**Background**

Entertainment venues want a racing ride that visitors can use almost unaided. We need a six-axis motion simulator platform: a cockpit with seat, wheel, pedals and three screens, moved in all six directions. An attendant oversees it from the gate of the venue's fence. We expect to sell 100 a year.

**Goals**

- Carry one rider of 120 kg.
- From mid-position, one direction at a time: at least ±150 mm of surge, sway and heave, ±12° of roll and pitch, ±8° of yaw.
- Rise and fall at 0.5 m/s, with jolts of 0.5 g.
- Let riders board without any single rise above 350 mm. Whatever they step on, including the cockpit's edge, carries 1,200 N.
- Stop from the cockpit, the attendant's place, the belt buckle and the gate.
- When power fails, hold the cockpit where it is, and let the attendant lower it.

**Constraints**

- The machine stands within 2.3 x 2.3 m. In any single movement it stays inside a fenced bay of 3 x 3 m, 2.5 m high. The venue supplies fence and gate.
- Total mass at most 700 kg, on an indoor concrete floor that takes M12 anchors.
- Supply: 230 V single phase, fused at 50 A; at most 6.5 kW.
- Screens: three of 42 inches, 945 x 537 mm, 8 kg each, VESA 200 x 200 with M6 threads. They wrap round the rider and move with the cockpit.
- Seat: a bucket seat of 14 kg on runners, with four M8 threads on a 340 mm square.
- Moving parts and cables must be replaceable on site.

The designer's answer:

## What the ride asks of six legs

Cockpit, rider and rods come to about 400 kg, an estimate. Shared by six legs at 52° that is 400 × 9.81 / (6 × 0.79) = 830 N each at rest. In the furthest poses I allow 1.6 kN, also an estimate.

The lower joints lie on a radius of 988 mm and the upper ones on 861, which leaves 723 mm between them in plan. At mid-stroke each leg is 1,270 long and stands 1,044 high. Pitch asks most: 12° lifts or drops a joint by 178, so the legs run from about 1,124 to 1,417. I choose a stroke of 400, from 1,070 to 1,470. It also covers 15°, at about 1,089 to 1,453.

## Hang the rider between the joints

| Choice | Alternative | Why it loses |
|---|---|---|
| Cockpit slung between three raised arms | Cockpit on top of the legs | Floor level with the joints lifts everything by 362. At 12° of roll a screen corner reaches 2.53 m, over the 2.5 m limit |
| Motor in line with the screw | Motor beside the barrel | Motor and 134 mm collar side by side reach 157 from the leg's axis instead of 76, toward the cockpit |
| Screw lead 10 | Lead 5 | 500 mm/s would need 6,000 rpm |
| | Lead 20 | Rated thrust falls to 0.9 kN, below the 1.6 kN allowed for |
| Universal joints | Ball joints | The rod could spin with its nut, so the barrel would need a key |

The slung cockpit also brings the rider's mass near the plane of the upper joints and keeps the floor low for boarding.

## Motor, screw and brake against the load

- **Rated thrust:** 3.18 N m × 2π / 0.010 m × 0.9 = 1.8 kN. A 750 W motor with 2.39 N m would give 1.35 kN, which is too little.
- **Peak:** 9.55 N m gives 5.4 kN. This is the working load case for the leg.
- **Speed:** 3,000 rpm × 10 mm = 500 mm/s.
- **Brake:** 3.8 N m × 2π / 0.010 m / 0.9 = 2.65 kN. A ball screw runs back, so every motor has one.

Six cage rods carry thrust round the motor. Above it, two 7204 angular contact bearings hold the screw. The push rod, 50 mm outside and 42 inside, runs in a bush and on the piston's wear band, whose middles are still 81 apart at full stroke.

Each joint has four pins in needle bearings. At peak a pin takes 2.7 kN, 10.5 mm from its shoulder: 2,700 × 10.5 / 331 mm³ = 86 MPa. Both joints resist the screw's torque. The rod twists slightly with its nut, and control corrects for it.

Limit switches trip 3 mm before each end of stroke. Rubber below and urethane above catch a runaway, at an estimated 9 kN on average (88 J / 9.5 mm below). The peak on bearings and nut is still to be worked out.

## Three bent tubes make the cockpit

Each 70 x 3.5 tube runs down one arm, under the floor and up the next. Two tubes share an arm with two legs. At peak, one leg lifts one tube with up to 4.7 kN, 381 mm out from the heel: 4,700 × 381 / 11,600 mm³ = 154 MPa nominal, against 235. The leg's sideways force comes on top. Webs and V plates tie the two tubes against it, and that is to be worked out, with fatigue at the welds, and tested.

A boarding rider at the floor's very edge puts 1,200 N on a rib, 205 mm out from the tube's face. The rib there is 5 x 56: 246,000 / 2,613 mm³ = 94 MPa. At its tip, 20 high, it would see 1,200 × 42 / 333 mm³ = 151 MPa if the welded floor gave no help.

With all legs at 1,100 the floor stands 591 high. A step at 290 splits that into rises of 290 and 301.

## Stop, hold, lower

Stop buttons, buckle and gate act on a two-channel safety relay. The drives ramp down, then lose torque and brake. A back-up supply keeps the control alive. While the attendant holds a key, the legs sink together against their motors' dynamic braking. The attendant's 24 V pendant hangs at the gate.

## Pieces at 100 machines a year

| Pieces | Material | Process and what it asks |
|---|---|---|
| Base and cockpit plates, ribs, webs | S235 | Laser and brake; copes where they meet the tubes |
| Boarding step | S355, 6 mm | Laser and brake, wide bend radius |
| Cabinet, nose, cheeks, shells, covers, screen trays | DC01, 1.5 to 2 mm | Laser and brake, flat facets only |
| Main tubes | S235 | Mandrel bender, one radius of 140 |
| Screen bows, grab rail | S235 | Bent from box section and rod |
| Spokes, seat stubs, braces, bow posts | S235 | Sawn from tube and box section |
| Joint seats | S235 | Turned, tapped after welding |
| Cage and tie rods, bearing retainers, saddle pilots | C45 | Turned from bar |
| Yokes, 2,400 a year | C45 | Drop forged with 3.5° draft, then milled; the number pays for the die |
| Joint blocks | C45 | Milled and reamed |
| Trunnion pins | 16MnCr5 | Turned, hardened, ground |
| Flanges, collars, barrels, caps, pistons | 6061-T6 | Turned, then drilled; light for the mass limit |
| Push rods | S355 | Threaded tube, ground and chromed |
| Pads, grommets, lower buffers | NBR | Die cut, laser cut or sawn |
| Upper buffers | TPU | Sawn from tube |
| Lenses, light blades | Acrylic | Laser |
| Motion card | FR4 | Etched and placed |

Bought: motors, screws, bearings, drives, switchgear, computer, screens, seat, belt, wheel and pedals.

## Cables that must bend

Leg cables run through three hollow spokes and rise in loops beside the lower joints. Plugs pass the open spoke before slit grommets close it. Two 21 mm looms, one for mains and one for 24 V and signals, climb the front legs and cross to the footwell in slack loops.

## Building it, and reaching it later

1. Weld and coat the base and cockpit frames.
2. Fit electrics and cabinet to the base.
3. Build each leg and pin it to its base yoke.
4. Set the equipped cockpit on a trestle. Run out each leg to its saddle, drive in two pilots and bolt it.
5. Add screens and covers, anchor the base, test the stop circuit.

With the cockpit back on its trestle, a leg comes away by the two pins of its base yoke and the bolts of its saddle. Breakers and battery are reached from outside the cabinet.

## Verdicts

| Target | Verdict |
|---|---|
| 120 kg rider | Not shown yet: 1.6 kN estimated, 1.8 kN rated; the cockpit must be weighed and the legs' loads in the furthest poses calculated; the arms' strength at peak thrust is to be tested |
| Movements | Met on stroke: ±200 mm, ±15°, ±10°; the planned 20 mm between cockpit and cylinders is to be tested |
| 0.5 m/s | Met: about 0.58 m/s where the legs are steepest |
| 0.5 g | To be tested: the load takes 830 × 1.5 = 1.25 kN of 5.4; rotor and screw inertia take more |
| Rises of 350 mm | Met: 290 and 301 |
| 1,200 N | Met by calculation: floor's rib up to about 150 MPa of 235, step 1,200 × 363 × 208 / (571 × 1,092 mm³) = 145 MPa of 355 |
| Stops, holding, lowering | Provided for; to be tested. Missed with a failed leg: the rider has no safe way down yet |
| Standing size | Met: 2,060 x 2,050 mm of 2,300 x 2,300; six 14 mm holes take the M12 anchors |
| Bay | Met in single moves: 2.44 m wide and 2.24 m deep of 3, 2.22 m high of 2.5 |
| 700 kg | To be weighed: first estimate 550 kg, a sum by assemblies nearer 640 |
| 6.5 kW | To be tested: nameplates add up to 7.1 kW, and in heave all six drives work at once, so the motion card must cap them at 5.3 kW together. Planned current is 41 A of 50 |
| Screens, seat | Met: trays for 945 x 537 mm with M6 screws on 200 x 200; four M8 screws on a 340 mm square |
| Replacement on site | Met for legs, leg cables and looms; wheel, pedals and fans unscrew, and changing the cockpit's other cables is to be tried |

These weak spots stay open:

- Some mixed movements would bring a cylinder against the cockpit, so the motion card must refuse them.
- Two yokes of a joint would pass by only 0.3 mm with both pins at 40°.
- With a failed leg the cockpit stays braked, and the rider must be helped down, by rescue steps that are still to be built.
- In hard braking the tip of each cheek's foot may reach about 213 MPa and set a little; it needs thicker sheet or a stiffener.
- The cowl's wings are soft: about 21 mm under 200 N at the tip, with local yielding at the foot of the fold, which must get a gusset.

Open points, which the model below does not show yet:

- Way down from a raised cockpit, missed: with a failed leg the floor may stand 1,042 mm high, 752 above the boarding step. Rescue steps with a handrail, firm beside a tilted cockpit too, must be built and tried before any visitor rides. Two treads would split the 752 into three drops of 251. Still to be worked out are their footing, since the boarding step is only 246 wide and stands between two legs, how they meet a tilted floor, and where the handrail clears the legs.

design.py (build123d, millimetres) builds the pieces and their assembly, and ends with product, the parts list, where each made piece names the folder of its shop programs. Its other words: bodies: what moves as one, the first standing still; joins: how the copies of a body hold; joints: a tree, each at 0 in the pose drawn; stops: copies that meet at the end of a range; loops: pins that close a linkage; couples: gears, screws, belts and cables; cables: drawn only; order: each copy with the way it comes from, and how far; show: about six seconds of the product at work; carries: the load of its use; yearly: how many are made in a year; spec: the ratings, loads, sizes and flows of such a product; drives: what moves each axis; tools: tool points with their payload. Part 1 of 4:

FILE: design.py
"""Six-axis, three-screen racing simulator: a cockpit slung between three arms on six servo cylinders."""

from math import acos, cos, degrees, radians, sin, sqrt, tan

from build123d import *


# ---------------------------------------------------------------- pose and joint centres
# The rider looks along +y. Arms, corners and beams are drawn pointing to -y and repeat in thirds.
YAW, SWAY = 3, 10
LOW_OUT, LOW_HALF, LOW_Z, LOW_SLOPE = 978, 138, 124, 55
ARM_OUT, ARM_HALF, ARM_Z, ARM_SLOPE = 957, 133, 1138, 16
TOP_HALF, TOP_DROP, TOP_IN, SADDLE_SLOPE = 98, 108, 75, 41
SHORTEST, STROKE, LEAD = 1070, 400, 10

# ---------------------------------------------------------------- universal joint
YOKE_H, YOKE_D, YOKE_FLANGE, YOKE_PCD = 62, 120, 10, 101.5
EAR_IN, EAR_OUT, EAR_R, EAR_ROOT, EAR_FILLET = 26, 41, 24, -51, 4
EAR_STOCK, EAR_EDGE, DRAFT = 2, 5, 3.5  # the ears taper for the die, and their round edges lead the block in
EAR_LAND = 36  # each ear's inner face; beside it the edges are relieved at 45 degrees for the other yoke's ears
PILOT_D, PILOT_H, FIT = 40, 3, 0.05
DOWEL_D, DOWEL_TIGHT, DOWEL_PLAY, DOWEL_TAPER, DOWEL_HEAD = 10, 0.04, 0.08, 4, (14, 3)  # the saddle's pilots
NEEDLE_D, NEEDLE_BORE, NEEDLE_L, THRUST_D, THRUST_T, OVERSIZE = 21, 15, 10, 28, 5, 0.05  # RAX 715 with its thrust plate
FELT = (27, 38, 5.5)  # bore, outside, height: stretched over the thrust race, it wipes the ear lightly and keeps dust out
BLOCK, BLOCK_CORNER = 2 * (EAR_IN - THRUST_T - FIT), 2
NEEDLE_IN = BLOCK / 2 - NEEDLE_L
PIN_D, PIN_PLAY, PIN_HEAD_D, PIN_HEAD_H = 20, 0.02, 36, 4
PIN_GROOVE_D, PIN_GROOVE_W, PIN_GROOVE_R, PIN_LOCK_L = 16, 5.2, 1, 16  # an M5 set screw stands 2 deep in each pin
SEAT_T, STUB_D, STUB_WALL = 12, 76.1, 5

# ---------------------------------------------------------------- cylinder, heights from the lower joint
FOOT_D, FOOT_BOSS_D, FOOT_Z, FOOT_TOP = 150, 118, 70, 90
RODS, ROD_D, CAGE_PCD, TIE_PCD = 6, 12, 130, 114
CAGE_STUD, TIE_STUD, TIE_NUT_THREAD, TIE_PROUD = 18, 19, 44, 22
CAGE_NECK, TIE_NECK, NECK_R, SHOULDER_BREAK = 6.2, 7.8, 1, 0.2  # rounded undercuts behind the rods' threads
ROD_FLATS, FLAT_L, CAGE_FLAT_Z, TIE_FLAT_Z = 10, 14, 205, 385  # for a spanner
RING_D, RING_Z, RING_STEP, RING_TOP, RECESS_D = 152, 235, 268, 313, 112
MOTOR_D, MOTOR_TAIL, MOTOR_FACE = 90, 93, 246
MOTOR_SQUARE, MOTOR_SPIGOT, MOTOR_PCD, MOTOR_SHAFT, SHAFT_TOP = 80, 70, 90, 19, MOTOR_FACE + 35  # 80 mm servo flange
MOTOR_SOCKETS = (114, 138, 162)  # encoder, brake, power
ROTOR_D, ROTOR_Z, ROTOR_TOP, KEY_L = 44, 156, 226, 22
COUPLING_D, COUPLING_HUB, SPIDER_T, SPIDER_BORE = 40, 19, 16, 18  # each shaft ends with its hub
COUPLING_Z, SCREW_Z, COUPLING_TOP = SHAFT_TOP - COUPLING_HUB, SHAFT_TOP + SPIDER_T, SHAFT_TOP + SPIDER_T + COUPLING_HUB
COLLAR_D, COLLAR_Z, COLLAR_TOP = 134, 309, 373
BEARING_Z, BEARING_D, BEARING_BORE, BEARING_W = 324, 47, 20, 14  # 7204 pair
RETAINER_TOP, RETAINER_PCD, RETAINER_GAP = 360, 58, 0.2
SCREW_D, SCREW_END_D, SCREW_TOP = 25, 14, 900
TAB_T, TAB_W, TAB_ROOT = 1, 4, 8.5  # MB4 tab washer and its keyway
BARREL_D, BARREL_BORE, BARREL_Z, BARREL_TOP = 80, 70, 353, 877
SOCKET_D, SOCKET_PLAY = 79, 0.08  # the barrel's turned ends stand in collar and cap
SLEEVE_D, SLEEVE_Z, SLEEVE_TOP, SLEEVE_GROOVES = 95, 465, 575, (500, 512)
CAP_D, CAP_NECK_Z, CAP_Z, CAP_TOP, CAP_BOSS_D, CAP_BOSS_TOP, CAP_NECK_D = 150, 870, 880, 900, 72, 918, 92
BUSH_D, BUSH_L, BUSH_OVERSIZE = 55, 20, 0.09
BREATHER_D, BREATHER_PITCH, BREATHER_L, BREATHER_Z = 16, 1.5, 4.5, (392, 853)
WIPER_D, WIPER_H, WIPER_FOOT, WIPER_NECK_D = 58, 8, 5, 55
# Bore, outside, height. At full speed, with the drive pushing at its peak, the lower one (rubber, 90 Shore A) takes 88 J in 9.5 and then fills
# 80 per cent of its room; the upper one (urethane, 95 Shore A) takes 64 J in 7 and fills 83
LOWER_BUFFER, UPPER_BUFFER = (32, 56, 25), (54, 66, 25)
BUFFER_SEAT = BARREL_TOP + 10  # the barrel's bore runs on into the cap
SWITCH_R, SWITCH_WAY_R, SWITCH_ANGLE = 44, 50, 30
LIMIT = (14, 12, 26)  # a limit switch's case; its middle lies at the stroke's end
SPANNER_ANGLE, VENT_ANGLE, KEY_ANGLE = 210, 180, 330

# ---------------------------------------------------------------- push rod, heights from the upper joint
NUT_Z, NUT_FLANGE_D, NUT_FLANGE_T, NUT_D, NUT_L = -677, 62, 12, 40, 85  # DIN 69051 nut
NUT_PCD, NUT_SPACING, NUT_FLATS = 51, 45, 48  # its hole pattern 1: two groups of three
PISTON_D, PISTON_TOP, BAND_D, BAND_W = 69, -619, 66.8, 15
MAGNET_Z, MAGNET_D, MAGNET_W, MAGNET_T = -640, 62, 6, 3  # a ring, so that the rod may stand at any angle
PUSH_D, PUSH_GROUND, PUSH_BORE, PUSH_Z, PUSH_TOP, PUSH_THREAD, PUSH_PITCH = 50, 49.92, 42, -641, -76, 48, 1.5
PUSH_FLATS, PUSH_FLAT_Z, NIPPLE_L = 46, -124, 7
END_FLANGE_Z, END_HUB_D, END_HUB_Z = -78, 60, -102
JAM_D, JAM_T = 65, 8  # DIN 70852 slotted nut
RELIEF = 4

# ---------------------------------------------------------------- base
PAD_T, BASE_Z, CORNER_OUT, CORNER_IN, CORNER_R = 8, 20, 1075, 700, 6
ANCHOR_D, ANCHOR_AT = 14, (180, -1045)  # the site's M12 floor anchors
BEAM_OUT, BEAM_IN, BEAM_HALF, BEAM_TOP, BEAM_T = 704, 580, 737, 100, 4
BEAM_PAD, BEAM_EYES, BEAM_EYE_Z = (1200, 12), (650, 672), 47
COVER_HALF, COVER_LOW, COVER_SCREWS, COVER_SCREW_Z, COVER_GAP = 616, 58, (-573, 0, 573), 67, 1.5
LENS_T, BEAM_LENS_T, CENTRE_T = 3, 6, 4
COVER_WINDOWS = ((215, 285, 142, 200), (343, 385, 266, 306), (447, 469, 357, 382))
SPOKE_W, SPOKE_H, SPOKE_WALL, SPOKE_IN, SPOKE_OUT = 120, 50, 4, 415, 800
# through a spoke, by its middle: diameter, to the side, up
LANES = {"switches": (5, 10, 0), "brake": (4, 20, 0), "encoder": (6, 31, 0), "power": (9, 44, 0), "light": (3, 36, 14)}
GRIP_T, GRIP_IN, GRIP_TIGHT, GRIP_SLIT = 12, 8, 0.6, 0.6
STEP_HALF, STEP_IN, STEP_OUT, STEP_TOP, STEP_T, STEP_R = 123, 502, 1073, 290, 6, 24
STEP_BAY, STEP_WAIST = (825, 865, 975, 1015), 91  # the legs swing into these bays
CABINET, CABINET_TOP = 452, 300
LID_SLOT, LID_SLOT_OUT = (34, 8), 230
WALL_EYES, WALL_EYE_Z, WALL_EYE_D = (-220, -110, 0, 110, 220), 284, 5
LEDGE, CORD_D, LOOM_EXIT = 28, 21, (190, 215)  # mains cord and looms are of one diameter
FAN, FAN_DEPTH, FAN_HOLES = 120, 38, 105  # 120 mm fan frame
VENT_D, VENT_Z, INLET_D, INLET_Z, INLET_LANE = 104, 194, 40, 80, 7
CARD, CARD_HOLES, CARD_T, CARD_LIFT = (160, 100), (150, 90), 1.6, 12
CARD_PITCH, CARD_ROW = 21, 42
CARD_PORTS = {"supply": (-70, 22), "relay": (-70, -24), "battery": (-70, 8), "bus": (70, -24), "usb": (76, 0)}
DRIVE, DRIVE_HALF, DRIVE_OUT = (70, 170, 162), 110, 215
DRIVE_PLUGS = {"power": (-22, 28), "encoder": (-22, 60), "bus": (-22, 100), "mains": (-22, 135), "switches": (22, 75), "control": (22, 120)}
COMPUTER, FILTER, RAIL_L, UNIT_OUT, POWER_OUT, FILTER_OUT, GEAR_GAP = (220, 160, 110), (110, 70, 75), 430, 340, 350, 248, 17

# ---------------------------------------------------------------- the cabinet's front right face, worked from outside the base
BREAKERS_AT, BREAKER_RAIL_L, BREAKER, SPACER_L, GEAR_NOSE = (36, 195), 220, (36, 85, 72), 50, 44  # DIN 43880 cases, two modules each
MAIN_SWITCH, MAIN_SWITCH_AT, MAINS_AT = (76, 84, 62), (188, 215), (188, 140)
HATCH, HATCH_WAY, HATCH_HOLES, HATCH_AT = (160, 210), (120, 190), (142, 90), (-157, 175)

# ---------------------------------------------------------------- attendant's pendant, stowed against the beam beside the step
PENDANT, PENDANT_WALL, PENDANT_LID, PENDANT_ALONG = (160, 80, 85), 3, 20, 435
PENDANT_KEY, PENDANT_RESET, PENDANT_STOP = (-48, 0), (0, 0), (48, 0)
PENDANT_MAGNET, PENDANT_MAGNETS, PENDANT_MAGNET_Z = (20, 5), (-55, 0, 55), 43
LEAD_D, LEAD_GLAND_D, LEAD_EXIT, LEAD_Z = 8, 16, (200, 60), 18

# ---------------------------------------------------------------- cockpit
TUBE_D, TUBE_WALL, TUBE_BEND = 70, 3.5, 140
KNEE_OUT, HEEL_OUT, HEEL_HALF = 686, 474, 80
V_T, V_NOTCH, V_TIP, V_SPACING, SADDLE_T = 6, 15, 143, 143, 10
WEB_OFFSET, WEB_FROM, WEB_TO, SHELF_Z, SHELF_OUT, SPEAKER_D, SPEAKER_AT = 25, 112, 352, 1012, 665, 100, 275
SIDE_WEB_T = 5  # dash and footwell are braced from these webs' shelves
REAR_WEB_TO, REAR_LEDGE, REAR_LEDGE_DEPTH = 367, (371, 402), 45
SKIN, PLATE = 2, 3
FLOOR_Z, FLOOR_HALF, FLOOR_REAR, SKIRT_LOW, SKIRT_FRONT = 690, 469, -568, 600, 76
MEMBER_H, MEMBER_T, MEMBER_Y, COPE_SHORT = 56, 6, 30, 18
RIB_T, RIB_TIP, RIBS = 5, 20, {"Floor rib": (-160, 198), "Wing rib": (-320, 334)}  # where each leaves its tube, and its reach
NOSE_HALF, NOSE_LINE = 286, ((720, FLOOR_Z + PLATE), (735, 900), (850, 1075), (745, 1205), (606, 1283))
VENT_SLOTS, VENT_SLOT = (85, 115, 145, 175), (200, 10)
CHEEK_CREASE, CHEEK_TIP = ((755, 1133), (400, FLOOR_Z + PLATE)), (440, 455, 985)
CHEEK_THROAT, CHEEK_FOLD = 20, 28  # the radius under the arm that carries the dash, and how far down the crease the fold begins
DASH_Z, DASH_HALF, DASH_REAR, DASH_LIP = 1260, 346, 276, 24
CUP_D, CUP_AT = 90, (-200, 365)
BRACE, BRACE_TOP, BRACE_FOOT = 25, (298, 312), (-54, 612)
RAIL_D, RAIL_X, RAIL_Y, RAIL_H, RAIL_BEND = 14, -318, (305, 490), 46, 20
SHELL_Y, SHELL_TOP, SHELL_TOP_HALF, SHELL_BAR, SHELL_FRONT = -812, 1576, 234, 1338, -389
INNER_HALF, INNER_LOW, INNER_TOP, INNER_REAR, INNER_FRONT = 416, 1188, 1400, -612, -457
ARCH_T, ARCH_HALF, ARCH_LEG, ARCH_BAR, ARCH_Z, ARCH_SCREWS = 5, 225, 60, 36, 1322, (70, 205)
COWL_SLOPE, COWL_H, COWL_WING, COWL_TAB, COWL_Z = 30, 214, 56, 1460, SHELL_TOP + 4
COWL_RIB_T, COWL_RIB_DEPTH, COWL_RIB_TIP, COWL_RIB_IN, COWL_RIB_STEP = 4, 36, 12, 18, 1525
BADGE = ((194, 1501), (251, 1306), (138, 1306), (128, 1270), (0, 1236))
BADGE_DEPTH, BADGE_T, BADGE_POSTS = 31.5, 1.5, ((150, 1478), (190, 1366))
RETURN_W, RETURN_FROM, RETURN_TO = 46, 70, 915
BLADE_T, BLADE_FROM, BLADE_TO, BLADE_OUT, BLADE_IN = 10, 150, 865, 48, 16
BLADE_TONGUE, BLADE_PLAY = (665, 4), 0.2  # it stands in a slot of the shell
BOX_HALF, BOX_REAR, BOX_FRONT, BOX_TOP, BOX_FOOT = 209, -450, 32, 822, 32
RUNNER_HALF, RUNNER_Y, RUNNER_H, PIPING_R = 170, (-380, -40), 28, 5
BELT_Y, BELT_W, BELT_T, BELT_BOLT_Z, BELT_BAR = -296, 40, 2, 798, (841, 852)
SCREEN, SCREEN_Y, SCREEN_Z, SCREEN_TURN, SCREEN_GAP = (945, 537), 725, 1596, 56, 5
VESA, TRAY_BACK, TRAY, TRAY_BACK_HALF, TRAY_T = 200, 58, (926, 551), 385, 1.5  # VESA 200 x 200, M6
PICTURE, TRAY_LIP, TRAY_CLEAR = (929, 523), 12, 3  # the lips end 2 short of the lit area, and stand 3 off the bezel
BOW, BOW_WALL, BOW_BEND, BOW_END, BOW_WAY_D = 30, 2, 90, 300, 12
BOW_POST_HALF, BOW_POST_WALL = 255, 1.5
POST_HALF, POST_DEPTH, POST_LIP, POST_Z, POST_TOP, POST_FOOT_T, POST_GAP, POST_COVER_T = 143, 60, 30, 1203, 1830, 20, 12, 1.5
FAN_OUT, FAN_Z, FAN_TURN, FAN_TILT, FAN_BRACKET_T = 634, 1125, 20, 22, 5
WHEEL_R, WHEEL_AT, WHEEL_TILT = 122, (0, 300, 1325), 18
PEDAL_PITCH, PEDAL_Y, PEDAL_Z, PEDAL_SWING = 95, 470, 712, 18
LOOM_GLAND, START_AT = (170, 670), (170, 420)
FRONT_HOLE, REAR_HOLE, SIDE_HOLE, DASH_HOLE, STOP_AT, GROMMET_D = (240, 640), (0, -480), (385, -400), (120, 580), (250, 420), 40

# ISO 4762 and ISO 7380 heads (diameter, height, key); nuts (flats, height; with a nylon insert); clinch nuts (body, height, shank)
CAP_HEADS = {4: (7, 4, 3), 5: (8.5, 5, 4), 6: (10, 6, 5), 8: (13, 8, 6)}
BUTTON_HEADS = {3: (5.7, 1.65, 2), 4: (7.6, 2.2, 2.5), 5: (9.5, 2.75, 3), 6: (10.5, 3.3, 4), 8: (14, 4.4, 5), 10: (17.5, 5.5, 6)}
NUTS, LOCK_NUTS = {4: (7, 3.2), 5: (8, 4.7), 8: (13, 6.8), 10: (16, 8.4)}, {4: 5, 5: 6.2, 10: 11.4}
CLINCH, STANDOFFS = {5: (8.7, 2, 6.4), 6: (11, 4, 8.7)}, {3: 4.2, 5: 7.1}
CLEAR = {3: 3.4, 4: 4.5, 5: 5.5, 6: 6.6, 8: 9, 10: 10.5}
WIDE = {4: 5.5, 5: 7, 6: 7.5}  # where bends and welds lie between the holes


# ================================================================ drawing aids
def sind(a):
    return sin(radians(a))


def cosd(a):
    return cos(radians(a))


def tand(a):
    return tan(radians(a))


def spot(place, *point):
    """A point of a placed piece, in the frame outside it."""
    return (place * Pos(*point)).position


def way(place, *direction):
    return spot(place, *direction) - place.position


def facing(point, normal):
    return Plane(point, z_dir=normal).location


def bolt_circle(pcd, count, start=0):
    return [(pcd / 2 * cosd(start + 360 * k / count), pcd / 2 * sind(start + 360 * k / count)) for k in range(count)]


def corners(length, width):
    return [(a * length / 2, b * width / 2) for a in (-1, 1) for b in (-1, 1)]


def radial(radius, angle, z):
    return facing((radius * cosd(angle), radius * sind(angle), z), (cosd(angle), sind(angle), 0))


def both(*points):
    """A symmetric outline from its right half."""
    return [*points, *[(-p[0], *p[1:]) for p in reversed(points) if p[0]]]


def flat(points):
    """A flat face through points (x, y, z) or (x, y, z, corner radius)."""
    face = Face(Wire.make_polygon([p[:3] for p in points]))
    for p in points:
        if len(p) > 3:
            face = face.fillet_2d(p[3], [min(face.vertices(), key=lambda v: (Vector(v) - Vector(p[:3])).length)])
    return face


def half_section(*points):
    """Half the section of a turned piece, through (radius, z) or (radius, z, chamfer)."""
    ring = []
    for before, p, after in zip(points[-1:] + points, points, points[1:] + points[:1]):
        here = Vector(p[0], 0, p[1])
        ring += [here + (Vector(q[0], 0, q[1]) - here).normalized() * p[2] for q in (before, after)] if len(p) > 2 else [here]
    return Face(Wire.make_polygon(ring))


def sleeve_section(bore, outside, low, high):
    return half_section((bore / 2, low), (outside / 2, low), (outside / 2, high), (bore / 2, high))


def hole(d, depth, point=False):
    """What a drill takes out, from z = 0 down."""
    tip = d / 2 / tand(70) if point else 0
    return Solid.revolve(half_section((0, 1), (d / 2, 1), (d / 2, -depth), (0, -depth - tip)), 360, Axis.Z)


def tapped(d, depth):
    """A blind tapped hole: full thread to depth, and the tap drill three pitches on."""
    pitch = {5: 0.8, 6: 1, 8: 1.25, 10: 1.5}[d]
    return hole(d, depth).fuse(hole(tap_drill(d), depth + 3 * pitch, True))


def spanner_flats(across, z):
    """What the mill takes off both sides of a rod."""
    return [Pos(s * across - across / 2, -across, z - FLAT_L / 2) * Solid.make_box(across, 2 * across, FLAT_L) for s in (-1, 1)]


def undercut(neck, z):
    """What the lathe takes out behind a thread, from z up."""
    return Solid.revolve(flat([(neck / 2, 0, z, NECK_R), (ROD_D, 0, z), (ROD_D, 0, z + RELIEF), (neck / 2, 0, z + RELIEF, NECK_R)]), 360, Axis.Z)


def tap_drill(d):
    return {3: 2.5, 4: 3.3, 5: 4.2, 6: 5, 8: 6.8, 10: 8.5}[d]


def drilled(tool, places):
    return [(p if isinstance(p, Location) else Pos(*p)) * tool for p in places]


def folded(t, r, metal, *panels):
    """Bent sheet, t thick with inside radius r. Each panel is an outline on one face of the sheet, and hangs by its
    first two points on an edge of an earlier panel; the first panel's metal lies toward `metal`."""
    panels = [[tuple(p) for p in panel] for panel in panels]
    outlines, faces = [[Vector(p[:3]) for p in panel] for panel in panels], [flat(panel) for panel in panels]
    normals = [faces[0].normal_at() * (1 if faces[0].normal_at().dot(Vector(metal)) > 0 else -1)]
    bends = []
    for child, (a, b, *_) in enumerate(outlines[1:], 1):
        along, length = (b - a).normalized(), (b - a).length
        parent, ends = next((k, sorted((q - a).dot(along) for q in (p, n))) for k in range(child)
                            for p, n in zip(outlines[k], outlines[k][1:] + outlines[k][:1])
                            if max((q - a).cross(along).length for q in (p, n)) < 1e-3
                            and ((a + b) / 2 - p).dot((a + b) / 2 - n) < 0)
        inward = [next(v for v in (s * faces[k].normal_at().cross(along) for s in (1, -1)) if faces[k].is_inside((a + b) / 2 + v * 0.5))
                  for k in (parent, child)]
        angle = 180 - inward[0].get_angle(inward[1])
        axis = inward[1].cross(inward[0]).normalized()
        normals.append(normals[parent].rotate(Axis((0, 0, 0), axis), angle))
        outside = normals[parent].dot(inward[1]) > 0
        setback = (r + t * outside) * tand(angle / 2)

        def strip(side, low, high, depth):
            return Face(Wire.make_polygon([a + along * s + side * w for s, w in ((low, -1), (high, -1), (high, depth), (low, depth))]))

        reach, cuts = 6 * setback + 12, []
        low, high = ends[0] - reach, ends[1] + reach
        if ends[0] < -reach:  # a flange that ends inside the edge gets a relief
            low, cuts = -1.5 * t, cuts + [strip(inward[0], -1.5 * t, 0, setback + t)]
        if ends[1] > length + reach:
            high, cuts = length + 1.5 * t, cuts + [strip(inward[0], length, length + 1.5 * t, setback + t)]
        faces[parent] = faces[parent].cut(strip(inward[0], low, high, setback), *cuts).faces()[0]
        faces[child] = faces[child].cut(strip(inward[1], -reach, length + reach, setback)).faces()[0]
        bends.append((parent, child, a, along, inward, axis, angle, setback, outside))
    solids = [Solid.extrude(face, normal * t) for face, normal in zip(faces, normals)]
    for parent, child, a, along, inward, axis, angle, setback, outside in bends:
        spans = [max((sorted((Vector(v) - a).dot(along) for v in e.vertices()) for e in faces[k].edges()
                      if all((Vector(v) - a - side * setback).cross(along).length < 1e-3 for v in e.vertices())), key=lambda s: s[-1] - s[0])
                 for k, side in zip((parent, child), inward)]
        start, normal = a + inward[0] * setback, normals[parent]
        low, high = start + along * max(s[0] for s in spans), start + along * min(s[-1] for s in spans)
        edge = Face(Wire.make_polygon([low, high, high + normal * t, low + normal * t]))
        solids.append(Solid.revolve(edge, angle, Axis(start + normal * (r + t if outside else -r), axis)))
    return solids[0].fuse(*solids[1:], tol=1e-4).clean()


LOW = (Align.CENTER, Align.CENTER, Align.MIN)
UP, DOWN = Vector(0, 0, 1), Vector(0, 0, -1)
FLIP = Rot(180, 0, 0)
SIDES = (-1, 1)

# ================================================================ frames worked out from the sizes
POSE = Pos(SWAY, 0, 0) * Rot(0, 0, YAW)
THIRDS = [Rot(0, 0, 120 * k) for k in range(3)]  # rear, right, left
CORNERS = [Rot(0, 0, 60) * third for third in THIRDS]  # rear right, front, rear left
POD = Plane((0, -ARM_OUT, ARM_Z), x_dir=(1, 0, 0), z_dir=(0, -cosd(ARM_SLOPE), -sind(ARM_SLOPE))).location
KNEE = Vector(ARM_HALF, -KNEE_OUT, ARM_Z + (ARM_OUT - KNEE_OUT) * tand(ARM_SLOPE))
HEEL = Vector(HEEL_HALF, -HEEL_OUT, FLOOR_Z - TUBE_D / 2)
TUBE_HALF = [Vector(ARM_HALF, -ARM_OUT, ARM_Z), KNEE, HEEL]
TUBE_PATH = TUBE_HALF + [spot(THIRDS[1], -p.X, p.Y, p.Z) for p in reversed(TUBE_HALF)]
RISE = Vector(0, KNEE.Y - HEEL.Y, KNEE.Z - HEEL.Z)
SLOPE = Plane((0, HEEL.Y, HEEL.Z), x_dir=(1, 0, 0), z_dir=Vector(1, 0, 0).cross(RISE)).location  # y up the arm, z outward
DECK = FLOOR_Z + PLATE
LEAN = (FLOOR_HALF - SHELL_TOP_HALF) / (SHELL_TOP - DECK)
THROUGH_HOLES = [(x, y) for x, y in bolt_circle(YOKE_PCD, 8, 22.5) if abs(x) < abs(y)]
TAPPED_HOLES = [(y, x) for x, y in THROUGH_HOLES]
CAGE_HOLES, TIE_HOLES = bolt_circle(CAGE_PCD, RODS, 30), bolt_circle(TIE_PCD, RODS)
MOTOR_HOLES, RETAINER_HOLES = bolt_circle(MOTOR_PCD, 4, 45), bolt_circle(RETAINER_PCD, 4)
NUT_HOLES = [p for k in (-1, 0, 1) for p in bolt_circle(NUT_PCD, 2, k * NUT_SPACING)]
SWITCH_WAY = bolt_circle(2 * SWITCH_WAY_R, 1, SWITCH_ANGLE)[0]
BEARING_TOP, PISTON_Z = BEARING_Z + 2 * BEARING_W, NUT_Z + NUT_FLANGE_T
SPANNER_HOLE, CAP_HOLE = radial(COLLAR_D / 2, SPANNER_ANGLE, COLLAR_TOP - 32), radial(CAP_D / 2, SPANNER_ANGLE, (CAP_Z + CAP_TOP) / 2)
PIN_MID = (EAR_IN + EAR_OUT) / 2
PIN_LOCKS = [facing((s * PIN_MID, EAR_R, 0), (0, 1, 0)) for s in SIDES]
RING_PORTS = [radial(RING_D / 2, VENT_ANGLE, MOTOR_FACE + 8), radial(COLLAR_D / 2, KEY_ANGLE, SCREW_Z + 7)]
COUPLING_LOCKS = [(radial(COUPLING_D / 2, 0, COUPLING_Z + 9), 8), (radial(COUPLING_D / 2, 0, SCREW_Z + 7), 14)]  # down to the key, and to the flat
BARREL_VENTS = [radial(BARREL_D / 2, SWITCH_ANGLE - 60, z) for z in BREATHER_Z]
LIMITS = [Rot(0, 0, SWITCH_ANGLE) * Pos(0, 0, SHORTEST + MAGNET_Z + z) for z in (0, STROKE)]
PISTON_LOCK, NIPPLE = radial(PISTON_D / 2, 180, PISTON_TOP - 10), radial(PUSH_GROUND / 2, 90, PUSH_FLAT_Z)
STUB_L = (LOW_Z - BASE_Z) / sind(LOW_SLOPE) - YOKE_H - SEAT_T


def top_yoke(side):
    """An upper yoke in the frame of its arm's end."""
    c, s = cosd(SADDLE_SLOPE), sind(SADDLE_SLOPE)
    return Plane((side * TOP_HALF, -TOP_DROP, -TOP_IN), x_dir=(side * c, s, 0), z_dir=(side * s, -c, 0)).location


class Leg:
    """The frames of one leg: its four yokes, two blocks, cylinder and rod."""

    def __init__(self, third, side):
        self.side, self.corner = side, third * Rot(0, 0, 60 * side)
        self.low = spot(self.corner, -side * LOW_HALF, -LOW_OUT, LOW_Z)
        level = (third * POD * top_yoke(side)).position - self.low
        level = Vector(level.X, level.Y).normalized()
        self.base = Plane(self.low, x_dir=level * sind(LOW_SLOPE) + DOWN * cosd(LOW_SLOPE),
                          z_dir=level * cosd(LOW_SLOPE) + UP * sind(LOW_SLOPE)).location
        self.head = POSE * third * POD * top_yoke(side)
        self.top = self.head.position
        self.length, self.axis = (self.top - self.low).length, (self.top - self.low).normalized()
        self.cylinder, self.rod = (self.across(yoke) for yoke in (self.base, self.head))
        self.nut = self.cylinder * Pos(0, 0, self.length)
        self.yokes = [self.base, self.cylinder * FLIP, self.rod, self.head]
        self.blocks = [Plane(a.position, x_dir=way(a, 1, 0, 0), z_dir=way(a, 1, 0, 0).cross(way(b, 1, 0, 0))).location
                       for a, b in ((self.base, self.cylinder), (self.head, self.rod))]

    def across(self, yoke):
        """On the leg's axis at that yoke, with x square to its pins and toward the middle of the machine."""
        x = self.axis.cross(way(yoke, 1, 0, 0)).normalized()
        return Plane(yoke.position, x_dir=x if x.dot(Vector(self.low.X, self.low.Y)) < 0 else -x, z_dir=self.axis).location


LEGS = [Leg(third, side) for third in THIRDS for side in SIDES]


# ================================================================ universal joint
def yoke_forging(stock=0):
    """Flange and ears as they are forged; stock lies on the flange's face."""
    slope, face = tand(DRAFT), -YOKE_H - stock
    flare, foot = (EAR_R - EAR_ROOT) * slope, EAR_R / cosd(DRAFT) - EAR_ROOT * slope
    inside, outside = EAR_IN - EAR_STOCK, EAR_OUT + EAR_STOCK
    with BuildPart() as ear:
        with BuildSketch(Plane.YZ):
            with BuildLine():
                crown = CenterArc((0, 0), EAR_R, DRAFT, 180 - 2 * DRAFT)
                Polyline(crown @ 1, (-foot, EAR_ROOT), (foot, EAR_ROOT), crown @ 0)
            make_face()
        extrude(amount=YOKE_D / 2)
        with BuildSketch(Plane.XZ):
            Polygon((inside - flare, EAR_ROOT), (outside + flare, EAR_ROOT), (outside - slope, EAR_R + 1), (inside + slope, EAR_R + 1), align=None)
        extrude(amount=YOKE_D / 2, both=True, mode=Mode.INTERSECT)
        fillet([e for side in ear.faces().sort_by(Axis.X) if abs(side.normal_at().X) > 0.9
                for e in side.edges() if e.center().Z > EAR_ROOT + 1], EAR_EDGE)
    with BuildPart() as forging:
        revolve(half_section((0, face), (YOKE_D / 2 + stock * slope, face), (YOKE_D / 2 - (EAR_ROOT + YOKE_H) * slope, EAR_ROOT),
                             (0, EAR_ROOT)), Axis.Z)
        fillet(forging.edges().filter_by(GeomType.CIRCLE).sort_by(Axis.Z)[-1], 1.5)
        with PolarLocations(0, 2):
            add(ear.part)
        top = forging.faces().filter_by(Plane.XY).sort_by(Axis.Z)[-1]
        fillet([e for wire in top.inner_wires() for e in wire.edges()], 3)
    return forging.part


def make_yoke():
    mouth = EAR_IN + (YOKE_D - EAR_LAND) / 2
    flank = [(mouth, -YOKE_D / 2), (EAR_IN, -EAR_LAND / 2), (EAR_IN, EAR_LAND / 2), (mouth, YOKE_D / 2)]
    with BuildPart() as throat:
        with BuildSketch(Plane.XY.offset(EAR_ROOT)):
            Polygon(*flank, *[(-x, -y) for x, y in flank], align=None)
        extrude(amount=YOKE_D)
        fillet(throat.edges().group_by(Axis.Z)[0], EAR_FILLET)
    with BuildPart() as yoke:
        add(yoke_forging())
        with BuildSketch(Plane.XZ):
            with Locations(*[(s * (EAR_OUT + EAR_R), EAR_ROOT) for s in SIDES]):
                RectangleRounded(2 * EAR_R, YOKE_D, EAR_FILLET, align=(Align.CENTER, Align.MIN))
        extrude(amount=YOKE_D / 2, both=True, mode=Mode.SUBTRACT)
        add(throat.part, mode=Mode.SUBTRACT)
        Cylinder(PIN_D / 2, YOKE_D, rotation=(0, 90, 0), mode=Mode.SUBTRACT)
        chamfer([e for e in yoke.edges().filter_by(GeomType.CIRCLE) if abs(e.radius - PIN_D / 2) + abs(abs(e.arc_center.X) - EAR_OUT) < 0.01], 0.8)
        add(drilled(hole(5, EAR_R), PIN_LOCKS), mode=Mode.SUBTRACT)
        face = -YOKE_H
        revolve(half_section((0, face), (PILOT_D / 2 + 0.4, face), (PILOT_D / 2, face + 0.4), (PILOT_D / 2, face + PILOT_H + 1),
                             (0, face + PILOT_H + 1)), Axis.Z, mode=Mode.SUBTRACT)
        for d, depth, places in ((CLEAR[8], YOKE_H, THROUGH_HOLES), (16, EAR_ROOT + YOKE_H - YOKE_FLANGE, THROUGH_HOLES), (8, YOKE_H, TAPPED_HOLES)):
            add(drilled(hole(d, depth), [(x, y, EAR_ROOT) for x, y in places]), mode=Mode.SUBTRACT)
    return yoke.part


def make_joint_block():
    with BuildPart() as block:
        with BuildSketch(Plane.YZ):
            RectangleRounded(BLOCK, BLOCK, BLOCK_CORNER)
        extrude(amount=BLOCK / 2, both=True)
        for turn in ((0, 90, 0), (90, 0, 0)):
            Cylinder(NEEDLE_D / 2, BLOCK, rotation=turn, mode=Mode.SUBTRACT)
        chamfer([e for e in block.edges().filter_by(GeomType.CIRCLE) if abs(e.radius - NEEDLE_D / 2) < 0.01], 0.4)
    return block.part


def make_trunnion_pin():
    journal, shank, tip = (NEEDLE_BORE - PIN_PLAY) / 2, (PIN_D - PIN_PLAY) / 2, NEEDLE_IN + 0.5
    with BuildPart() as pin:
        revolve(half_section((0, tip), (journal, tip, 0.8), (journal, EAR_IN + 0.5, 0.5), (shank, EAR_IN + 0.5, 0.8), (shank, EAR_OUT, 0.6),
                             (PIN_HEAD_D / 2, EAR_OUT), (PIN_HEAD_D / 2, EAR_OUT + PIN_HEAD_H, 1.5), (0, EAR_OUT + PIN_HEAD_H)), Axis.Z)
        revolve(sleeve_section(PIN_GROOVE_D, PIN_D, PIN_MID - PIN_GROOVE_W / 2, PIN_MID + PIN_GROOVE_W / 2), Axis.Z, mode=Mode.SUBTRACT)
        fillet([e for e in pin.edges().filter_by(GeomType.CIRCLE) if abs(e.radius - PIN_GROOVE_D / 2) < 0.001], PIN_GROOVE_R)
    return pin.part


def make_needle_bearing():
    cup = (NEEDLE_D + OVERSIZE) / 2
    with BuildPart() as bearing:
        revolve(half_section((NEEDLE_BORE / 2, NEEDLE_IN), (cup, NEEDLE_IN, 0.5), (cup, BLOCK / 2), (THRUST_D / 2, BLOCK / 2),
                             (THRUST_D / 2, BLOCK / 2 + THRUST_T, 0.3), (NEEDLE_BORE / 2, BLOCK / 2 + THRUST_T)), Axis.Z)
    return bearing.part


def make_joint_seat():
    pilot = (PILOT_D - FIT) / 2
    with BuildPart() as seat:
        revolve(half_section((0, -SEAT_T), (YOKE_D / 2, -SEAT_T, 1), (YOKE_D / 2, 0, 1), (pilot, 0), (pilot, PILOT_H, 0.8), (0, PILOT_H)), Axis.Z)
        add(drilled(hole(8, SEAT_T), THROUGH_HOLES), mode=Mode.SUBTRACT)
    return seat.part


def make_seat_stub():
    with BuildPart() as stub:
        revolve(sleeve_section(STUB_D - 2 * STUB_WALL, STUB_D, -2 * STUB_L, 0), Axis.Z)
        split(bisect_by=Plane((0, 0, -STUB_L), z_dir=(-cosd(LOW_SLOPE), 0, sind(LOW_SLOPE))))
    return stub.part


# ================================================================ cylinder
def make_foot_flange():
    pilot = (PILOT_D - FIT) / 2
    with BuildPart() as foot:
        revolve(half_section((0, YOKE_H - PILOT_H), (pilot, YOKE_H - PILOT_H, 0.8), (pilot, YOKE_H), (FOOT_BOSS_D / 2, YOKE_H, 1),
                             (FOOT_BOSS_D / 2, FOOT_Z),
                             (FOOT_D / 2, FOOT_Z, 1), (FOOT_D / 2, FOOT_TOP, 1), (0, FOOT_TOP)), Axis.Z)
        add(drilled(tapped(8, 18), [Pos(x, y, YOKE_H) * FLIP for x, y in THROUGH_HOLES]), mode=Mode.SUBTRACT)
        for d, depth in ((CLEAR[6], FOOT_TOP - FOOT_Z), (11, 7)):
            add(drilled(hole(d, depth), [Pos(x, y, FOOT_Z) * FLIP for x, y in CAGE_HOLES]), mode=Mode.SUBTRACT)
    return foot.part


def make_cage_rod():
    with BuildPart() as rod:
        revolve(half_section((0, FOOT_TOP), (ROD_D / 2, FOOT_TOP, SHOULDER_BREAK), (ROD_D / 2, RING_Z, SHOULDER_BREAK), (4, RING_Z),
                             (4, RING_Z + CAGE_STUD, 1), (0, RING_Z + CAGE_STUD)), Axis.Z)
        add(undercut(CAGE_NECK, RING_Z), mode=Mode.SUBTRACT)
        add(drilled(tapped(6, 15), [Pos(0, 0, FOOT_TOP) * FLIP]) + spanner_flats(ROD_FLATS, CAGE_FLAT_Z), mode=Mode.SUBTRACT)
    return rod.part


def make_motor_ring():
    with BuildPart() as ring:
        revolve(half_section((RECESS_D / 2, RING_Z, 1), (RING_D / 2, RING_Z, 1), (RING_D / 2, RING_STEP, 1), (COLLAR_D / 2, RING_STEP),
                             (COLLAR_D / 2, RING_TOP, 1),
                             (MOTOR_SPIGOT / 2, RING_TOP, 1), (MOTOR_SPIGOT / 2, MOTOR_FACE, 1), (RECESS_D / 2, MOTOR_FACE)), Axis.Z)
        add(drilled(tapped(8, CAGE_STUD + 3), [Pos(x, y, RING_Z) * FLIP for x, y in CAGE_HOLES]), mode=Mode.SUBTRACT)
        add(drilled(tapped(5, 13), [Pos(x, y, MOTOR_FACE) * FLIP for x, y in MOTOR_HOLES]), mode=Mode.SUBTRACT)
        add(drilled(tapped(10, TIE_STUD + 3), [(x, y, RING_TOP) for x, y in TIE_HOLES]), mode=Mode.SUBTRACT)
        add(drilled(hole(6, RING_TOP - MOTOR_FACE), [(*SWITCH_WAY, RING_TOP)]), mode=Mode.SUBTRACT)
        add(drilled(hole(9, 46), RING_PORTS), mode=Mode.SUBTRACT)  # a vent, and the way to the coupling's set screw
    return ring.part


def make_bearing_collar():
    pilot = (MOTOR_SPIGOT - FIT) / 2
    with BuildPart() as collar:
        revolve(half_section((21, COLLAR_Z, 0.5), (pilot, COLLAR_Z, 1), (pilot, RING_TOP), (COLLAR_D / 2, RING_TOP, 1), (COLLAR_D / 2, COLLAR_TOP, 1),
                             (SOCKET_D / 2, COLLAR_TOP, 1), (SOCKET_D / 2, BARREL_Z), (BEARING_D / 2, BARREL_Z, 0.5), (BEARING_D / 2, BEARING_Z),
                             (21, BEARING_Z)), Axis.Z)
        add(drilled(hole(ROD_D + 0.5, COLLAR_TOP - RING_TOP), [(x, y, COLLAR_TOP) for x, y in TIE_HOLES]), mode=Mode.SUBTRACT)
        add(drilled(hole(6, COLLAR_TOP - RING_TOP), [(*SWITCH_WAY, COLLAR_TOP)]), mode=Mode.SUBTRACT)
        add(drilled(hole(CLEAR[5], BARREL_Z - COLLAR_Z), [(x, y, BARREL_Z) for x, y in RETAINER_HOLES]), mode=Mode.SUBTRACT)
        add(drilled(hole(8, 8), [SPANNER_HOLE]), mode=Mode.SUBTRACT)
    return collar.part


def make_bearing_retainer():
    """Four screws through the collar draw it down on the bearings' outer rings."""
    pilot, rim, under = BEARING_D / 2 - 0.05, BARREL_BORE / 2 - 0.5, BARREL_Z + RETAINER_GAP
    with BuildPart() as retainer:
        revolve(half_section((20, BEARING_TOP), (pilot, BEARING_TOP, 0.3), (pilot, under), (rim, under, 0.5), (rim, RETAINER_TOP, 0.5),
                             (14, RETAINER_TOP, 0.5), (14, BEARING_TOP + 2), (20, BEARING_TOP + 2)), Axis.Z)
        add(drilled(hole(5, RETAINER_TOP - under), [(x, y, RETAINER_TOP) for x, y in RETAINER_HOLES]), mode=Mode.SUBTRACT)
    return retainer.part


def make_barrel():
    end, low, high = (SOCKET_D - SOCKET_PLAY) / 2, COLLAR_TOP + 0.5, CAP_NECK_Z - 0.5
    with BuildPart() as barrel:
        revolve(half_section((BARREL_BORE / 2, BARREL_Z, 0.8), (end, BARREL_Z, 0.8), (end, low), (BARREL_D / 2, low + 1), (BARREL_D / 2, high - 1),
                             (end, high), (end, BARREL_TOP, 0.8), (BARREL_BORE / 2, BARREL_TOP, 0.8)), Axis.Z)
        add(drilled(hole(BREATHER_D, 7), BARREL_VENTS), mode=Mode.SUBTRACT)
    return barrel.part


def make_switch_sleeve():
    bore = BARREL_D / 2 + 0.15
    with BuildPart() as sleeve:
        revolve(half_section((bore, SLEEVE_Z, 0.5), (SLEEVE_D / 2, SLEEVE_Z, 1), (SLEEVE_D / 2, SLEEVE_TOP, 3), (bore, SLEEVE_TOP, 0.5)), Axis.Z)
        for z in SLEEVE_GROOVES:
            revolve(sleeve_section(SLEEVE_D - 2, SLEEVE_D + 2, z, z + 2), Axis.Z, mode=Mode.SUBTRACT)
        add(drilled(hole(4.1, 26, True), [Rot(0, 0, SWITCH_ANGLE) * Pos(SWITCH_R, 0, SLEEVE_Z) * FLIP]), mode=Mode.SUBTRACT)
    return sleeve.part


def make_front_cap():
    way_out, groove, seat = PUSH_D / 2 + 1, CAP_BOSS_TOP - WIPER_H, BUFFER_SEAT + BUSH_L + 1
    with BuildPart() as cap:
        revolve(half_section((BUSH_D / 2, BUFFER_SEAT, 0.5), (BARREL_BORE / 2, BUFFER_SEAT), (BARREL_BORE / 2, BARREL_TOP, 0.5),
                             (SOCKET_D / 2, BARREL_TOP), (SOCKET_D / 2, CAP_NECK_Z, 0.5),
                             (CAP_NECK_D / 2, CAP_NECK_Z, 1), (CAP_NECK_D / 2, CAP_Z),
                             (CAP_D / 2, CAP_Z, 1), (CAP_D / 2, CAP_TOP, 1), (CAP_BOSS_D / 2, CAP_TOP), (CAP_BOSS_D / 2, CAP_BOSS_TOP, 1),
                             (WIPER_NECK_D / 2, CAP_BOSS_TOP, 0.8), (WIPER_NECK_D / 2, groove + WIPER_FOOT), (WIPER_D / 2, groove + WIPER_FOOT),
                             (WIPER_D / 2, groove), (way_out, groove), (way_out, seat), (BUSH_D / 2, seat)), Axis.Z)
        add(drilled(hole(CLEAR[10], CAP_TOP - CAP_Z), [(x, y, CAP_TOP) for x, y in TIE_HOLES]), mode=Mode.SUBTRACT)
        add(drilled(hole(8, 8), [CAP_HOLE]), mode=Mode.SUBTRACT)
    return cap.part


TIE_LOW, TIE_TOP = RING_TOP - TIE_STUD, CAP_TOP + TIE_PROUD


def make_tie_rod():
    shoulder = TIE_TOP - TIE_NUT_THREAD
    with BuildPart() as rod:
        revolve(half_section((0, TIE_LOW), (5, TIE_LOW, 1), (5, RING_TOP), (ROD_D / 2, RING_TOP, SHOULDER_BREAK), (ROD_D / 2, shoulder, 0.5),
                             (5, shoulder), (5, TIE_TOP, 1), (0, TIE_TOP)), Axis.Z)
        add([undercut(TIE_NECK, z) for z in (RING_TOP - RELIEF, shoulder)], mode=Mode.SUBTRACT)
        add(spanner_flats(ROD_FLATS, TIE_FLAT_Z), mode=Mode.SUBTRACT)
    return rod.part


def make_piston():
    thread, outside, band = PUSH_THREAD / 2, PISTON_D / 2, PISTON_Z + 4
    with BuildPart() as piston:
        revolve(half_section((NUT_D / 2 + 0.05, PISTON_Z, 0.5), (outside, PISTON_Z, 1), (outside, band), (BAND_D / 2, band),
                             (BAND_D / 2, band + BAND_W), (outside, band + BAND_W),
                             (outside, PISTON_TOP, 1), (thread, PISTON_TOP, 0.5), (thread, PUSH_Z + RELIEF), (thread + 0.5, PUSH_Z + RELIEF),
                             (thread + 0.5, PUSH_Z),
                             (NUT_D / 2 + 0.05, PUSH_Z)), Axis.Z)
        revolve(sleeve_section(MAGNET_D, PISTON_D, MAGNET_Z - MAGNET_W / 2, MAGNET_Z + MAGNET_W / 2), Axis.Z, mode=Mode.SUBTRACT)
        add(drilled(tapped(6, 15), [Pos(x, y, PISTON_Z) * FLIP for x, y in NUT_HOLES]), mode=Mode.SUBTRACT)
        add(drilled(hole(6, 12), [PISTON_LOCK]), mode=Mode.SUBTRACT)
    return piston.part


PUSH_SHOULDERS = (PISTON_TOP + 3, END_HUB_Z - JAM_T - RELIEF)


def make_push_rod():
    thread, outside, neck = PUSH_THREAD / 2, PUSH_GROUND / 2, PUSH_THREAD / 2 - 1.1
    low, high = PUSH_SHOULDERS
    with BuildPart() as rod:
        revolve(half_section((PUSH_BORE / 2, PUSH_Z), (thread, PUSH_Z, 1), (thread, low - RELIEF), (neck, low - RELIEF), (neck, low),
                             (outside, low, 0.5),
                             (outside, high, 0.5), (neck, high), (neck, high + RELIEF), (thread, high + RELIEF), (thread, PUSH_TOP, 1),
                             (PUSH_BORE / 2, PUSH_TOP)), Axis.Z)
        add(spanner_flats(PUSH_FLATS, PUSH_FLAT_Z), mode=Mode.SUBTRACT)
        add(drilled(hole(6, NIPPLE_L), [NIPPLE]), mode=Mode.SUBTRACT)  # fluid grease runs down the bore and stands on the nut
    return rod.part


def make_rod_end():
    pilot, thread = (PILOT_D - FIT) / 2, PUSH_THREAD / 2
    with BuildPart() as end:
        revolve(half_section((thread, END_HUB_Z, 0.5), (END_HUB_D / 2, END_HUB_Z, 1), (END_HUB_D / 2, END_FLANGE_Z), (YOKE_D / 2, END_FLANGE_Z, 1),
                             (YOKE_D / 2, -YOKE_H, 3),
                             (pilot, -YOKE_H), (pilot, PILOT_H - YOKE_H, 0.8), (12, PILOT_H - YOKE_H), (12, PUSH_TOP), (thread + 0.5, PUSH_TOP),
                             (thread + 0.5, PUSH_TOP - RELIEF), (thread, PUSH_TOP - RELIEF)), Axis.Z)
        add(drilled(hole(8, -YOKE_H - END_FLANGE_Z), [(x, y, -YOKE_H) for x, y in THROUGH_HOLES + TAPPED_HOLES]), mode=Mode.SUBTRACT)
    return end.part


def make_ring(bore, outside, height):
    """Buffers, bushes, bands and washers."""
    with BuildPart() as ring:
        with BuildSketch():
            Circle(outside / 2)
            Circle(bore / 2, mode=Mode.SUBTRACT)
        extrude(amount=height)
    return ring.part


def make_wiper():
    with BuildPart() as wiper:
        add(make_ring(PUSH_GROUND, WIPER_D + 1.1, WIPER_FOOT))
        add(make_ring(PUSH_GROUND, WIPER_NECK_D, WIPER_H))
    return wiper.part


def make_band(bore, outside, width):
    """Tape laid round the piston, with a gap between its ends."""
    with BuildPart() as band:
        add(make_ring(bore, outside, width))
        Box(outside, 2, width, align=(Align.MIN, Align.CENTER, Align.MIN), mode=Mode.SUBTRACT)
    return band.part


def make_lower_buffer():
    return make_ring(*LOWER_BUFFER)


def make_upper_buffer():
    return make_ring(*UPPER_BUFFER)

def make_motor():
    with BuildPart() as motor:
        revolve(half_section((0, MOTOR_TAIL), (MOTOR_D / 2, MOTOR_TAIL, 3), (MOTOR_D / 2, MOTOR_FACE - 10), (0, MOTOR_FACE - 10)), Axis.Z)
        add(drilled(hole(12, MOTOR_FACE), [(x, y, MOTOR_FACE - 10) for x, y in MOTOR_HOLES]), mode=Mode.SUBTRACT)
        with BuildSketch(Plane.XY.offset(MOTOR_FACE)):
            Rectangle(MOTOR_SQUARE, MOTOR_SQUARE)
            Circle(RECESS_D / 2 - 3, mode=Mode.INTERSECT)
            with Locations(*MOTOR_HOLES):
                Circle(3, mode=Mode.SUBTRACT)
        extrude(amount=-10)
        with Locations((0, 0, MOTOR_FACE)):
            Cylinder((MOTOR_SPIGOT - 0.03) / 2, 3, align=LOW)
        with Locations(*[radial(MOTOR_D / 2 - 2, 0, z) for z in MOTOR_SOCKETS]):
            Cylinder(9, 18, align=LOW)
        add(drilled(hole(MOTOR_SHAFT + 0.1, 110), [(0, 0, MOTOR_FACE + 3)]), mode=Mode.SUBTRACT)
        add(drilled(hole(ROTOR_D + 1, ROTOR_TOP - ROTOR_Z + 1), [(0, 0, ROTOR_TOP)]), mode=Mode.SUBTRACT)
    return motor.part


def make_motor_shaft():  # 19 shaft with a DIN 6885 key
    with BuildPart() as shaft:
        revolve(half_section((0, MOTOR_FACE - 106), (MOTOR_SHAFT / 2, MOTOR_FACE - 106), (MOTOR_SHAFT / 2, SHAFT_TOP, 0.5), (0, SHAFT_TOP)), Axis.Z)
        with Locations((0, 0, ROTOR_Z)):
            Cylinder(ROTOR_D / 2, ROTOR_TOP - ROTOR_Z, align=LOW)
        with Locations((MOTOR_SHAFT / 2 - 0.5, 0, SHAFT_TOP - 2 - KEY_L)):
            Box(6, 6, KEY_L, align=LOW)
    return shaft.part


def make_coupling():
    """Two hubs, and between them the jaws with their spider."""
    with BuildPart() as coupling:
        revolve(half_section((MOTOR_SHAFT / 2, COUPLING_Z), (COUPLING_D / 2, COUPLING_Z, 1), (COUPLING_D / 2, COUPLING_TOP, 1), (0, COUPLING_TOP),
                             (0, SCREW_Z), (SPIDER_BORE / 2, SCREW_Z), (SPIDER_BORE / 2, SHAFT_TOP + 1), (MOTOR_SHAFT / 2, SHAFT_TOP + 1)), Axis.Z)
        with Locations((MOTOR_SHAFT / 2 - 0.4, 0, COUPLING_Z)):
            Box(6.2, 6, COUPLING_HUB, align=LOW, mode=Mode.SUBTRACT)
        with BuildSketch(Plane.XY.offset(COUPLING_TOP)):
            Circle(SCREW_END_D / 2)
            with Locations((SCREW_END_D - 1, 0)):
                Rectangle(SCREW_END_D, SCREW_END_D, mode=Mode.SUBTRACT)
        extrude(amount=-COUPLING_HUB, mode=Mode.SUBTRACT)
        add([at * hole(6, depth + 0.1) for at, depth in COUPLING_LOCKS], mode=Mode.SUBTRACT)
    return coupling.part


def make_ball_screw():
    seat = BEARING_BORE / 2 + 0.006  # k5
    with BuildPart() as screw:
        revolve(half_section((0, SCREW_Z), (SCREW_END_D / 2, SCREW_Z, 0.5), (SCREW_END_D / 2, COUPLING_TOP + 1),
                             (BEARING_BORE / 2, COUPLING_TOP + 1, 0.5),
                             (BEARING_BORE / 2, BEARING_Z), (seat, BEARING_Z), (seat, BEARING_TOP), (SCREW_D / 2, BEARING_TOP),
                             (SCREW_D / 2, SCREW_TOP, 1), (0, SCREW_TOP)), Axis.Z)
        with Locations((SCREW_END_D - 1, 0, SHAFT_TOP)):
            Box(SCREW_END_D, SCREW_END_D, COUPLING_TOP + 0.5 - SHAFT_TOP, align=LOW, mode=Mode.SUBTRACT)
        with BuildSketch(Plane.YZ.offset(0.2 - TAB_ROOT)):  # keyway for the tab washer
            SlotCenterPoint((0, COUPLING_TOP), (0, BEARING_Z + 0.5), TAB_W)
        extrude(amount=-TAB_W, mode=Mode.SUBTRACT)
    return screw.part


def make_ball_nut():
    bore = SCREW_D / 2 + 0.04
    with BuildPart() as nut:
        revolve(half_section((bore, NUT_Z), (NUT_FLANGE_D / 2, NUT_Z), (NUT_FLANGE_D / 2, PISTON_Z), (NUT_D / 2, PISTON_Z),
                             (NUT_D / 2, NUT_Z + NUT_L, 1), (bore, NUT_Z + NUT_L)), Axis.Z)
        with Locations((0, 0, NUT_Z)):
            Box(2 * NUT_FLANGE_D, NUT_FLATS, NUT_L, align=LOW, mode=Mode.INTERSECT)
        add(drilled(hole(CLEAR[6], NUT_FLANGE_T), [(x, y, PISTON_Z) for x, y in NUT_HOLES]), mode=Mode.SUBTRACT)
    return nut.part


def make_bearing_ring(outer):
    race = [(14.3, 0), (14.3, 3), (17, BEARING_W / 2), (14.3, BEARING_W - 3), (14.3, BEARING_W)]
    with BuildPart() as ring:
        if outer:
            revolve(half_section((19, 0), (19, 1), (14.35, 1), *[(r + 0.05, z) for r, z in race[1:-1]], (14.35, BEARING_W - 1),
                                 (19, BEARING_W - 1), (19, BEARING_W),
                                 (BEARING_D / 2, BEARING_W, 0.5), (BEARING_D / 2, 0, 0.5)), Axis.Z)
        else:
            revolve(half_section(*race, (BEARING_BORE / 2, BEARING_W, 0.5), (BEARING_BORE / 2, 0, 0.5)), Axis.Z)
    return ring.part


def make_locknut():  # KM4
    with BuildPart() as nut:
        revolve(half_section((BEARING_BORE / 2, -6), (16, -6), (16, -2), (13, 0), (BEARING_BORE / 2, 0)), Axis.Z)
        with PolarLocations(16, 4):
            Box(4, TAB_W, 14, mode=Mode.SUBTRACT)
    return nut.part


def make_tab_washer():  # MB4
    """Its inner tab stands in the screw's keyway, and one outer tab is bent into a slot of the locknut."""
    wide = TAB_W - 0.1
    with BuildPart() as washer:
        with BuildSketch():
            Circle(13)
            with Locations(*PolarLocations(15, 11).locations[1:]):
                Rectangle(6, wide)
            Rectangle(15.2, wide, align=(Align.MIN, Align.CENTER))
            Circle(BEARING_BORE / 2 + 0.05, mode=Mode.SUBTRACT)
            with Locations((-TAB_ROOT, 0)):
                Rectangle(3, wide, align=(Align.MAX, Align.CENTER))
        extrude(amount=-TAB_T)
        with Locations((15.2, 0, 0)):
            Box(TAB_T, wide, 5, align=(Align.MAX, Align.CENTER, Align.MAX))
    return washer.part


def make_jam_nut():
    with BuildPart() as nut:
        revolve(half_section((PUSH_THREAD / 2, -JAM_T), (JAM_D / 2, -JAM_T, 1), (JAM_D / 2, 0, 1), (PUSH_THREAD / 2, 0)), Axis.Z)
        with PolarLocations(JAM_D / 2, 6):
            Box(7, 8, 2 * JAM_T, mode=Mode.SUBTRACT)
    return nut.part


def make_breather():
    with BuildPart() as breather:
        with BuildSketch():
            RegularPolygon(19 / 2, 6, major_radius=False)
        extrude(amount=4)
        revolve(half_section((0, 2), (BREATHER_D / 2 - 2, 2), (BREATHER_D / 2 - 2, -BREATHER_L), (BREATHER_D / 2, -BREATHER_L, 0.5),
                             (BREATHER_D / 2, 7, 2), (0, 7)), Axis.Z)
    return breather.part


def make_limit_switch():
    with BuildPart() as switch:
        revolve(sleeve_section(BARREL_D, BARREL_D + 1.2, -4, 4), Axis.Z)
        with Locations((BARREL_D / 2 + 0.1, 0, 0)):
            Box(*LIMIT, align=(Align.MIN, Align.CENTER, Align.CENTER))
    return switch.part


def make_pellet(d, length):
    """Reed switches, studs and the like."""
    with BuildPart() as pellet:
        Cylinder(d / 2, length, align=LOW)
    return pellet.part


# ================================================================ base
def beam_point(out, along):
    """A point beside the beam that leaves a corner to its right, in the corner's frame."""
    p = spot(Rot(0, 0, 60), -along, -out, 0)
    return p.X, p.Y


CORNER_HALF = (BEAM_OUT + 8 - CORNER_OUT * cosd(60)) / sind(60)
CORNER_OUTLINE = both((CORNER_HALF, -CORNER_OUT), beam_point(BEAM_OUT + 8, 605), beam_point(BEAM_IN - 12, 605), (SPOKE_W / 2 + 25, -CORNER_IN))
SPOKE_TOP, COVER_TOP = BASE_Z + SPOKE_H, BEAM_TOP + BEAM_LENS_T + SKIN
COVER_HOLES = [facing((x, -BEAM_OUT, COVER_SCREW_Z), (0, -1, 0)) for x in COVER_SCREWS]
BEAM_MID = -(BEAM_OUT + BEAM_IN) / 2
WALL_FEET = [Pos(s * 170, -CABINET + 16, 0) for s in SIDES]
LID_HOLES = [Rot(0, 0, 60 * k) * Pos(0, -CABINET + 17, CABINET_TOP) for k in range(6)]
DRIVES = [leg.corner * Pos(-leg.side * DRIVE_HALF, -DRIVE_OUT, BASE_Z) for leg in LEGS]
CONTROL_RAIL, POWER_RAIL, COMPUTER_AT = (third * Pos(0, -out, BASE_Z) for third, out in zip(THIRDS, (UNIT_OUT, POWER_OUT, UNIT_OUT)))
FILTER_AT = THIRDS[1] * Pos(0, -FILTER_OUT, BASE_Z)
DRIVE_FEET, FILTER_FEET = [(0, s * (DRIVE[1] / 2 + 8)) for s in SIDES], [(s * (FILTER[0] / 2 + 8), 0) for s in SIDES]
COMPUTER_FEET, RAIL_FEET = [(s * (COMPUTER[0] / 2 + 8), 0) for s in SIDES], [(s * (RAIL_L / 2 - 8), 0) for s in SIDES]
UNIT_SCREWS = [at * Pos(*p) for at, feet in [*((d, DRIVE_FEET) for d in DRIVES), (FILTER_AT, FILTER_FEET), (COMPUTER_AT, COMPUTER_FEET),
                                             (POWER_RAIL, RAIL_FEET), (CONTROL_RAIL, RAIL_FEET)] for p in feet]
REAR_WALL = Plane((0, -CABINET, 0), x_dir=(1, 0, 0), z_dir=(0, -1, 0)).location
LOOM_EXITS = [CORNERS[1] * REAR_WALL * Pos(s * LOOM_EXIT[0], LOOM_EXIT[1]) for s in SIDES]  # right, left
SERVICE_WALL, LEFT_WALL = THIRDS[1] * REAR_WALL, THIRDS[2] * REAR_WALL
BREAKER_RAIL, SWITCH_AT = SERVICE_WALL * Pos(*BREAKERS_AT, -SKIN - SPACER_L - 1), SERVICE_WALL * Pos(*MAIN_SWITCH_AT)
SPACERS = [SERVICE_WALL * Pos(*BREAKERS_AT) * Pos(s * (BREAKER_RAIL_L / 2 - 8), 0) for s in SIDES]
HATCH_SCREWS = [SERVICE_WALL * Pos(*HATCH_AT) * Pos(*p) for p in corners(*HATCH_HOLES)]
# switchgear on the three rails: name, width, depth, height
POWER_GEAR = (("Back-up supply", 88, 130, 125), ("Distribution block", 72, 85, 50), *[("Contactor", 55, 100, 110)] * 2,
              ("Terminal block", 60, 85, 55))
CONTROL_GEAR = (("Signal terminals", 70, 85, 55), ("Safety relay", 45, 100, 112), ("Power supply", 88, 130, 132))
WALL_GEAR = [(name, *BREAKER) for name in (*["Drive breaker"] * 3, "Branch breaker", "Breaker")]
SWITCHGEAR = {name: size for name, *size in (*POWER_GEAR, *CONTROL_GEAR, *WALL_GEAR)}
SHOULDER, SHOULDER_Y = 0.7, 34  # the heavy terminals lie on a unit's shoulders, at this share of its height
PENDANT_OUT = BEAM_OUT + PENDANT_MAGNET[1] + PENDANT[1] / 2
PENDANT_AT = THIRDS[2] * Pos(PENDANT_ALONG, -PENDANT_OUT, 0)
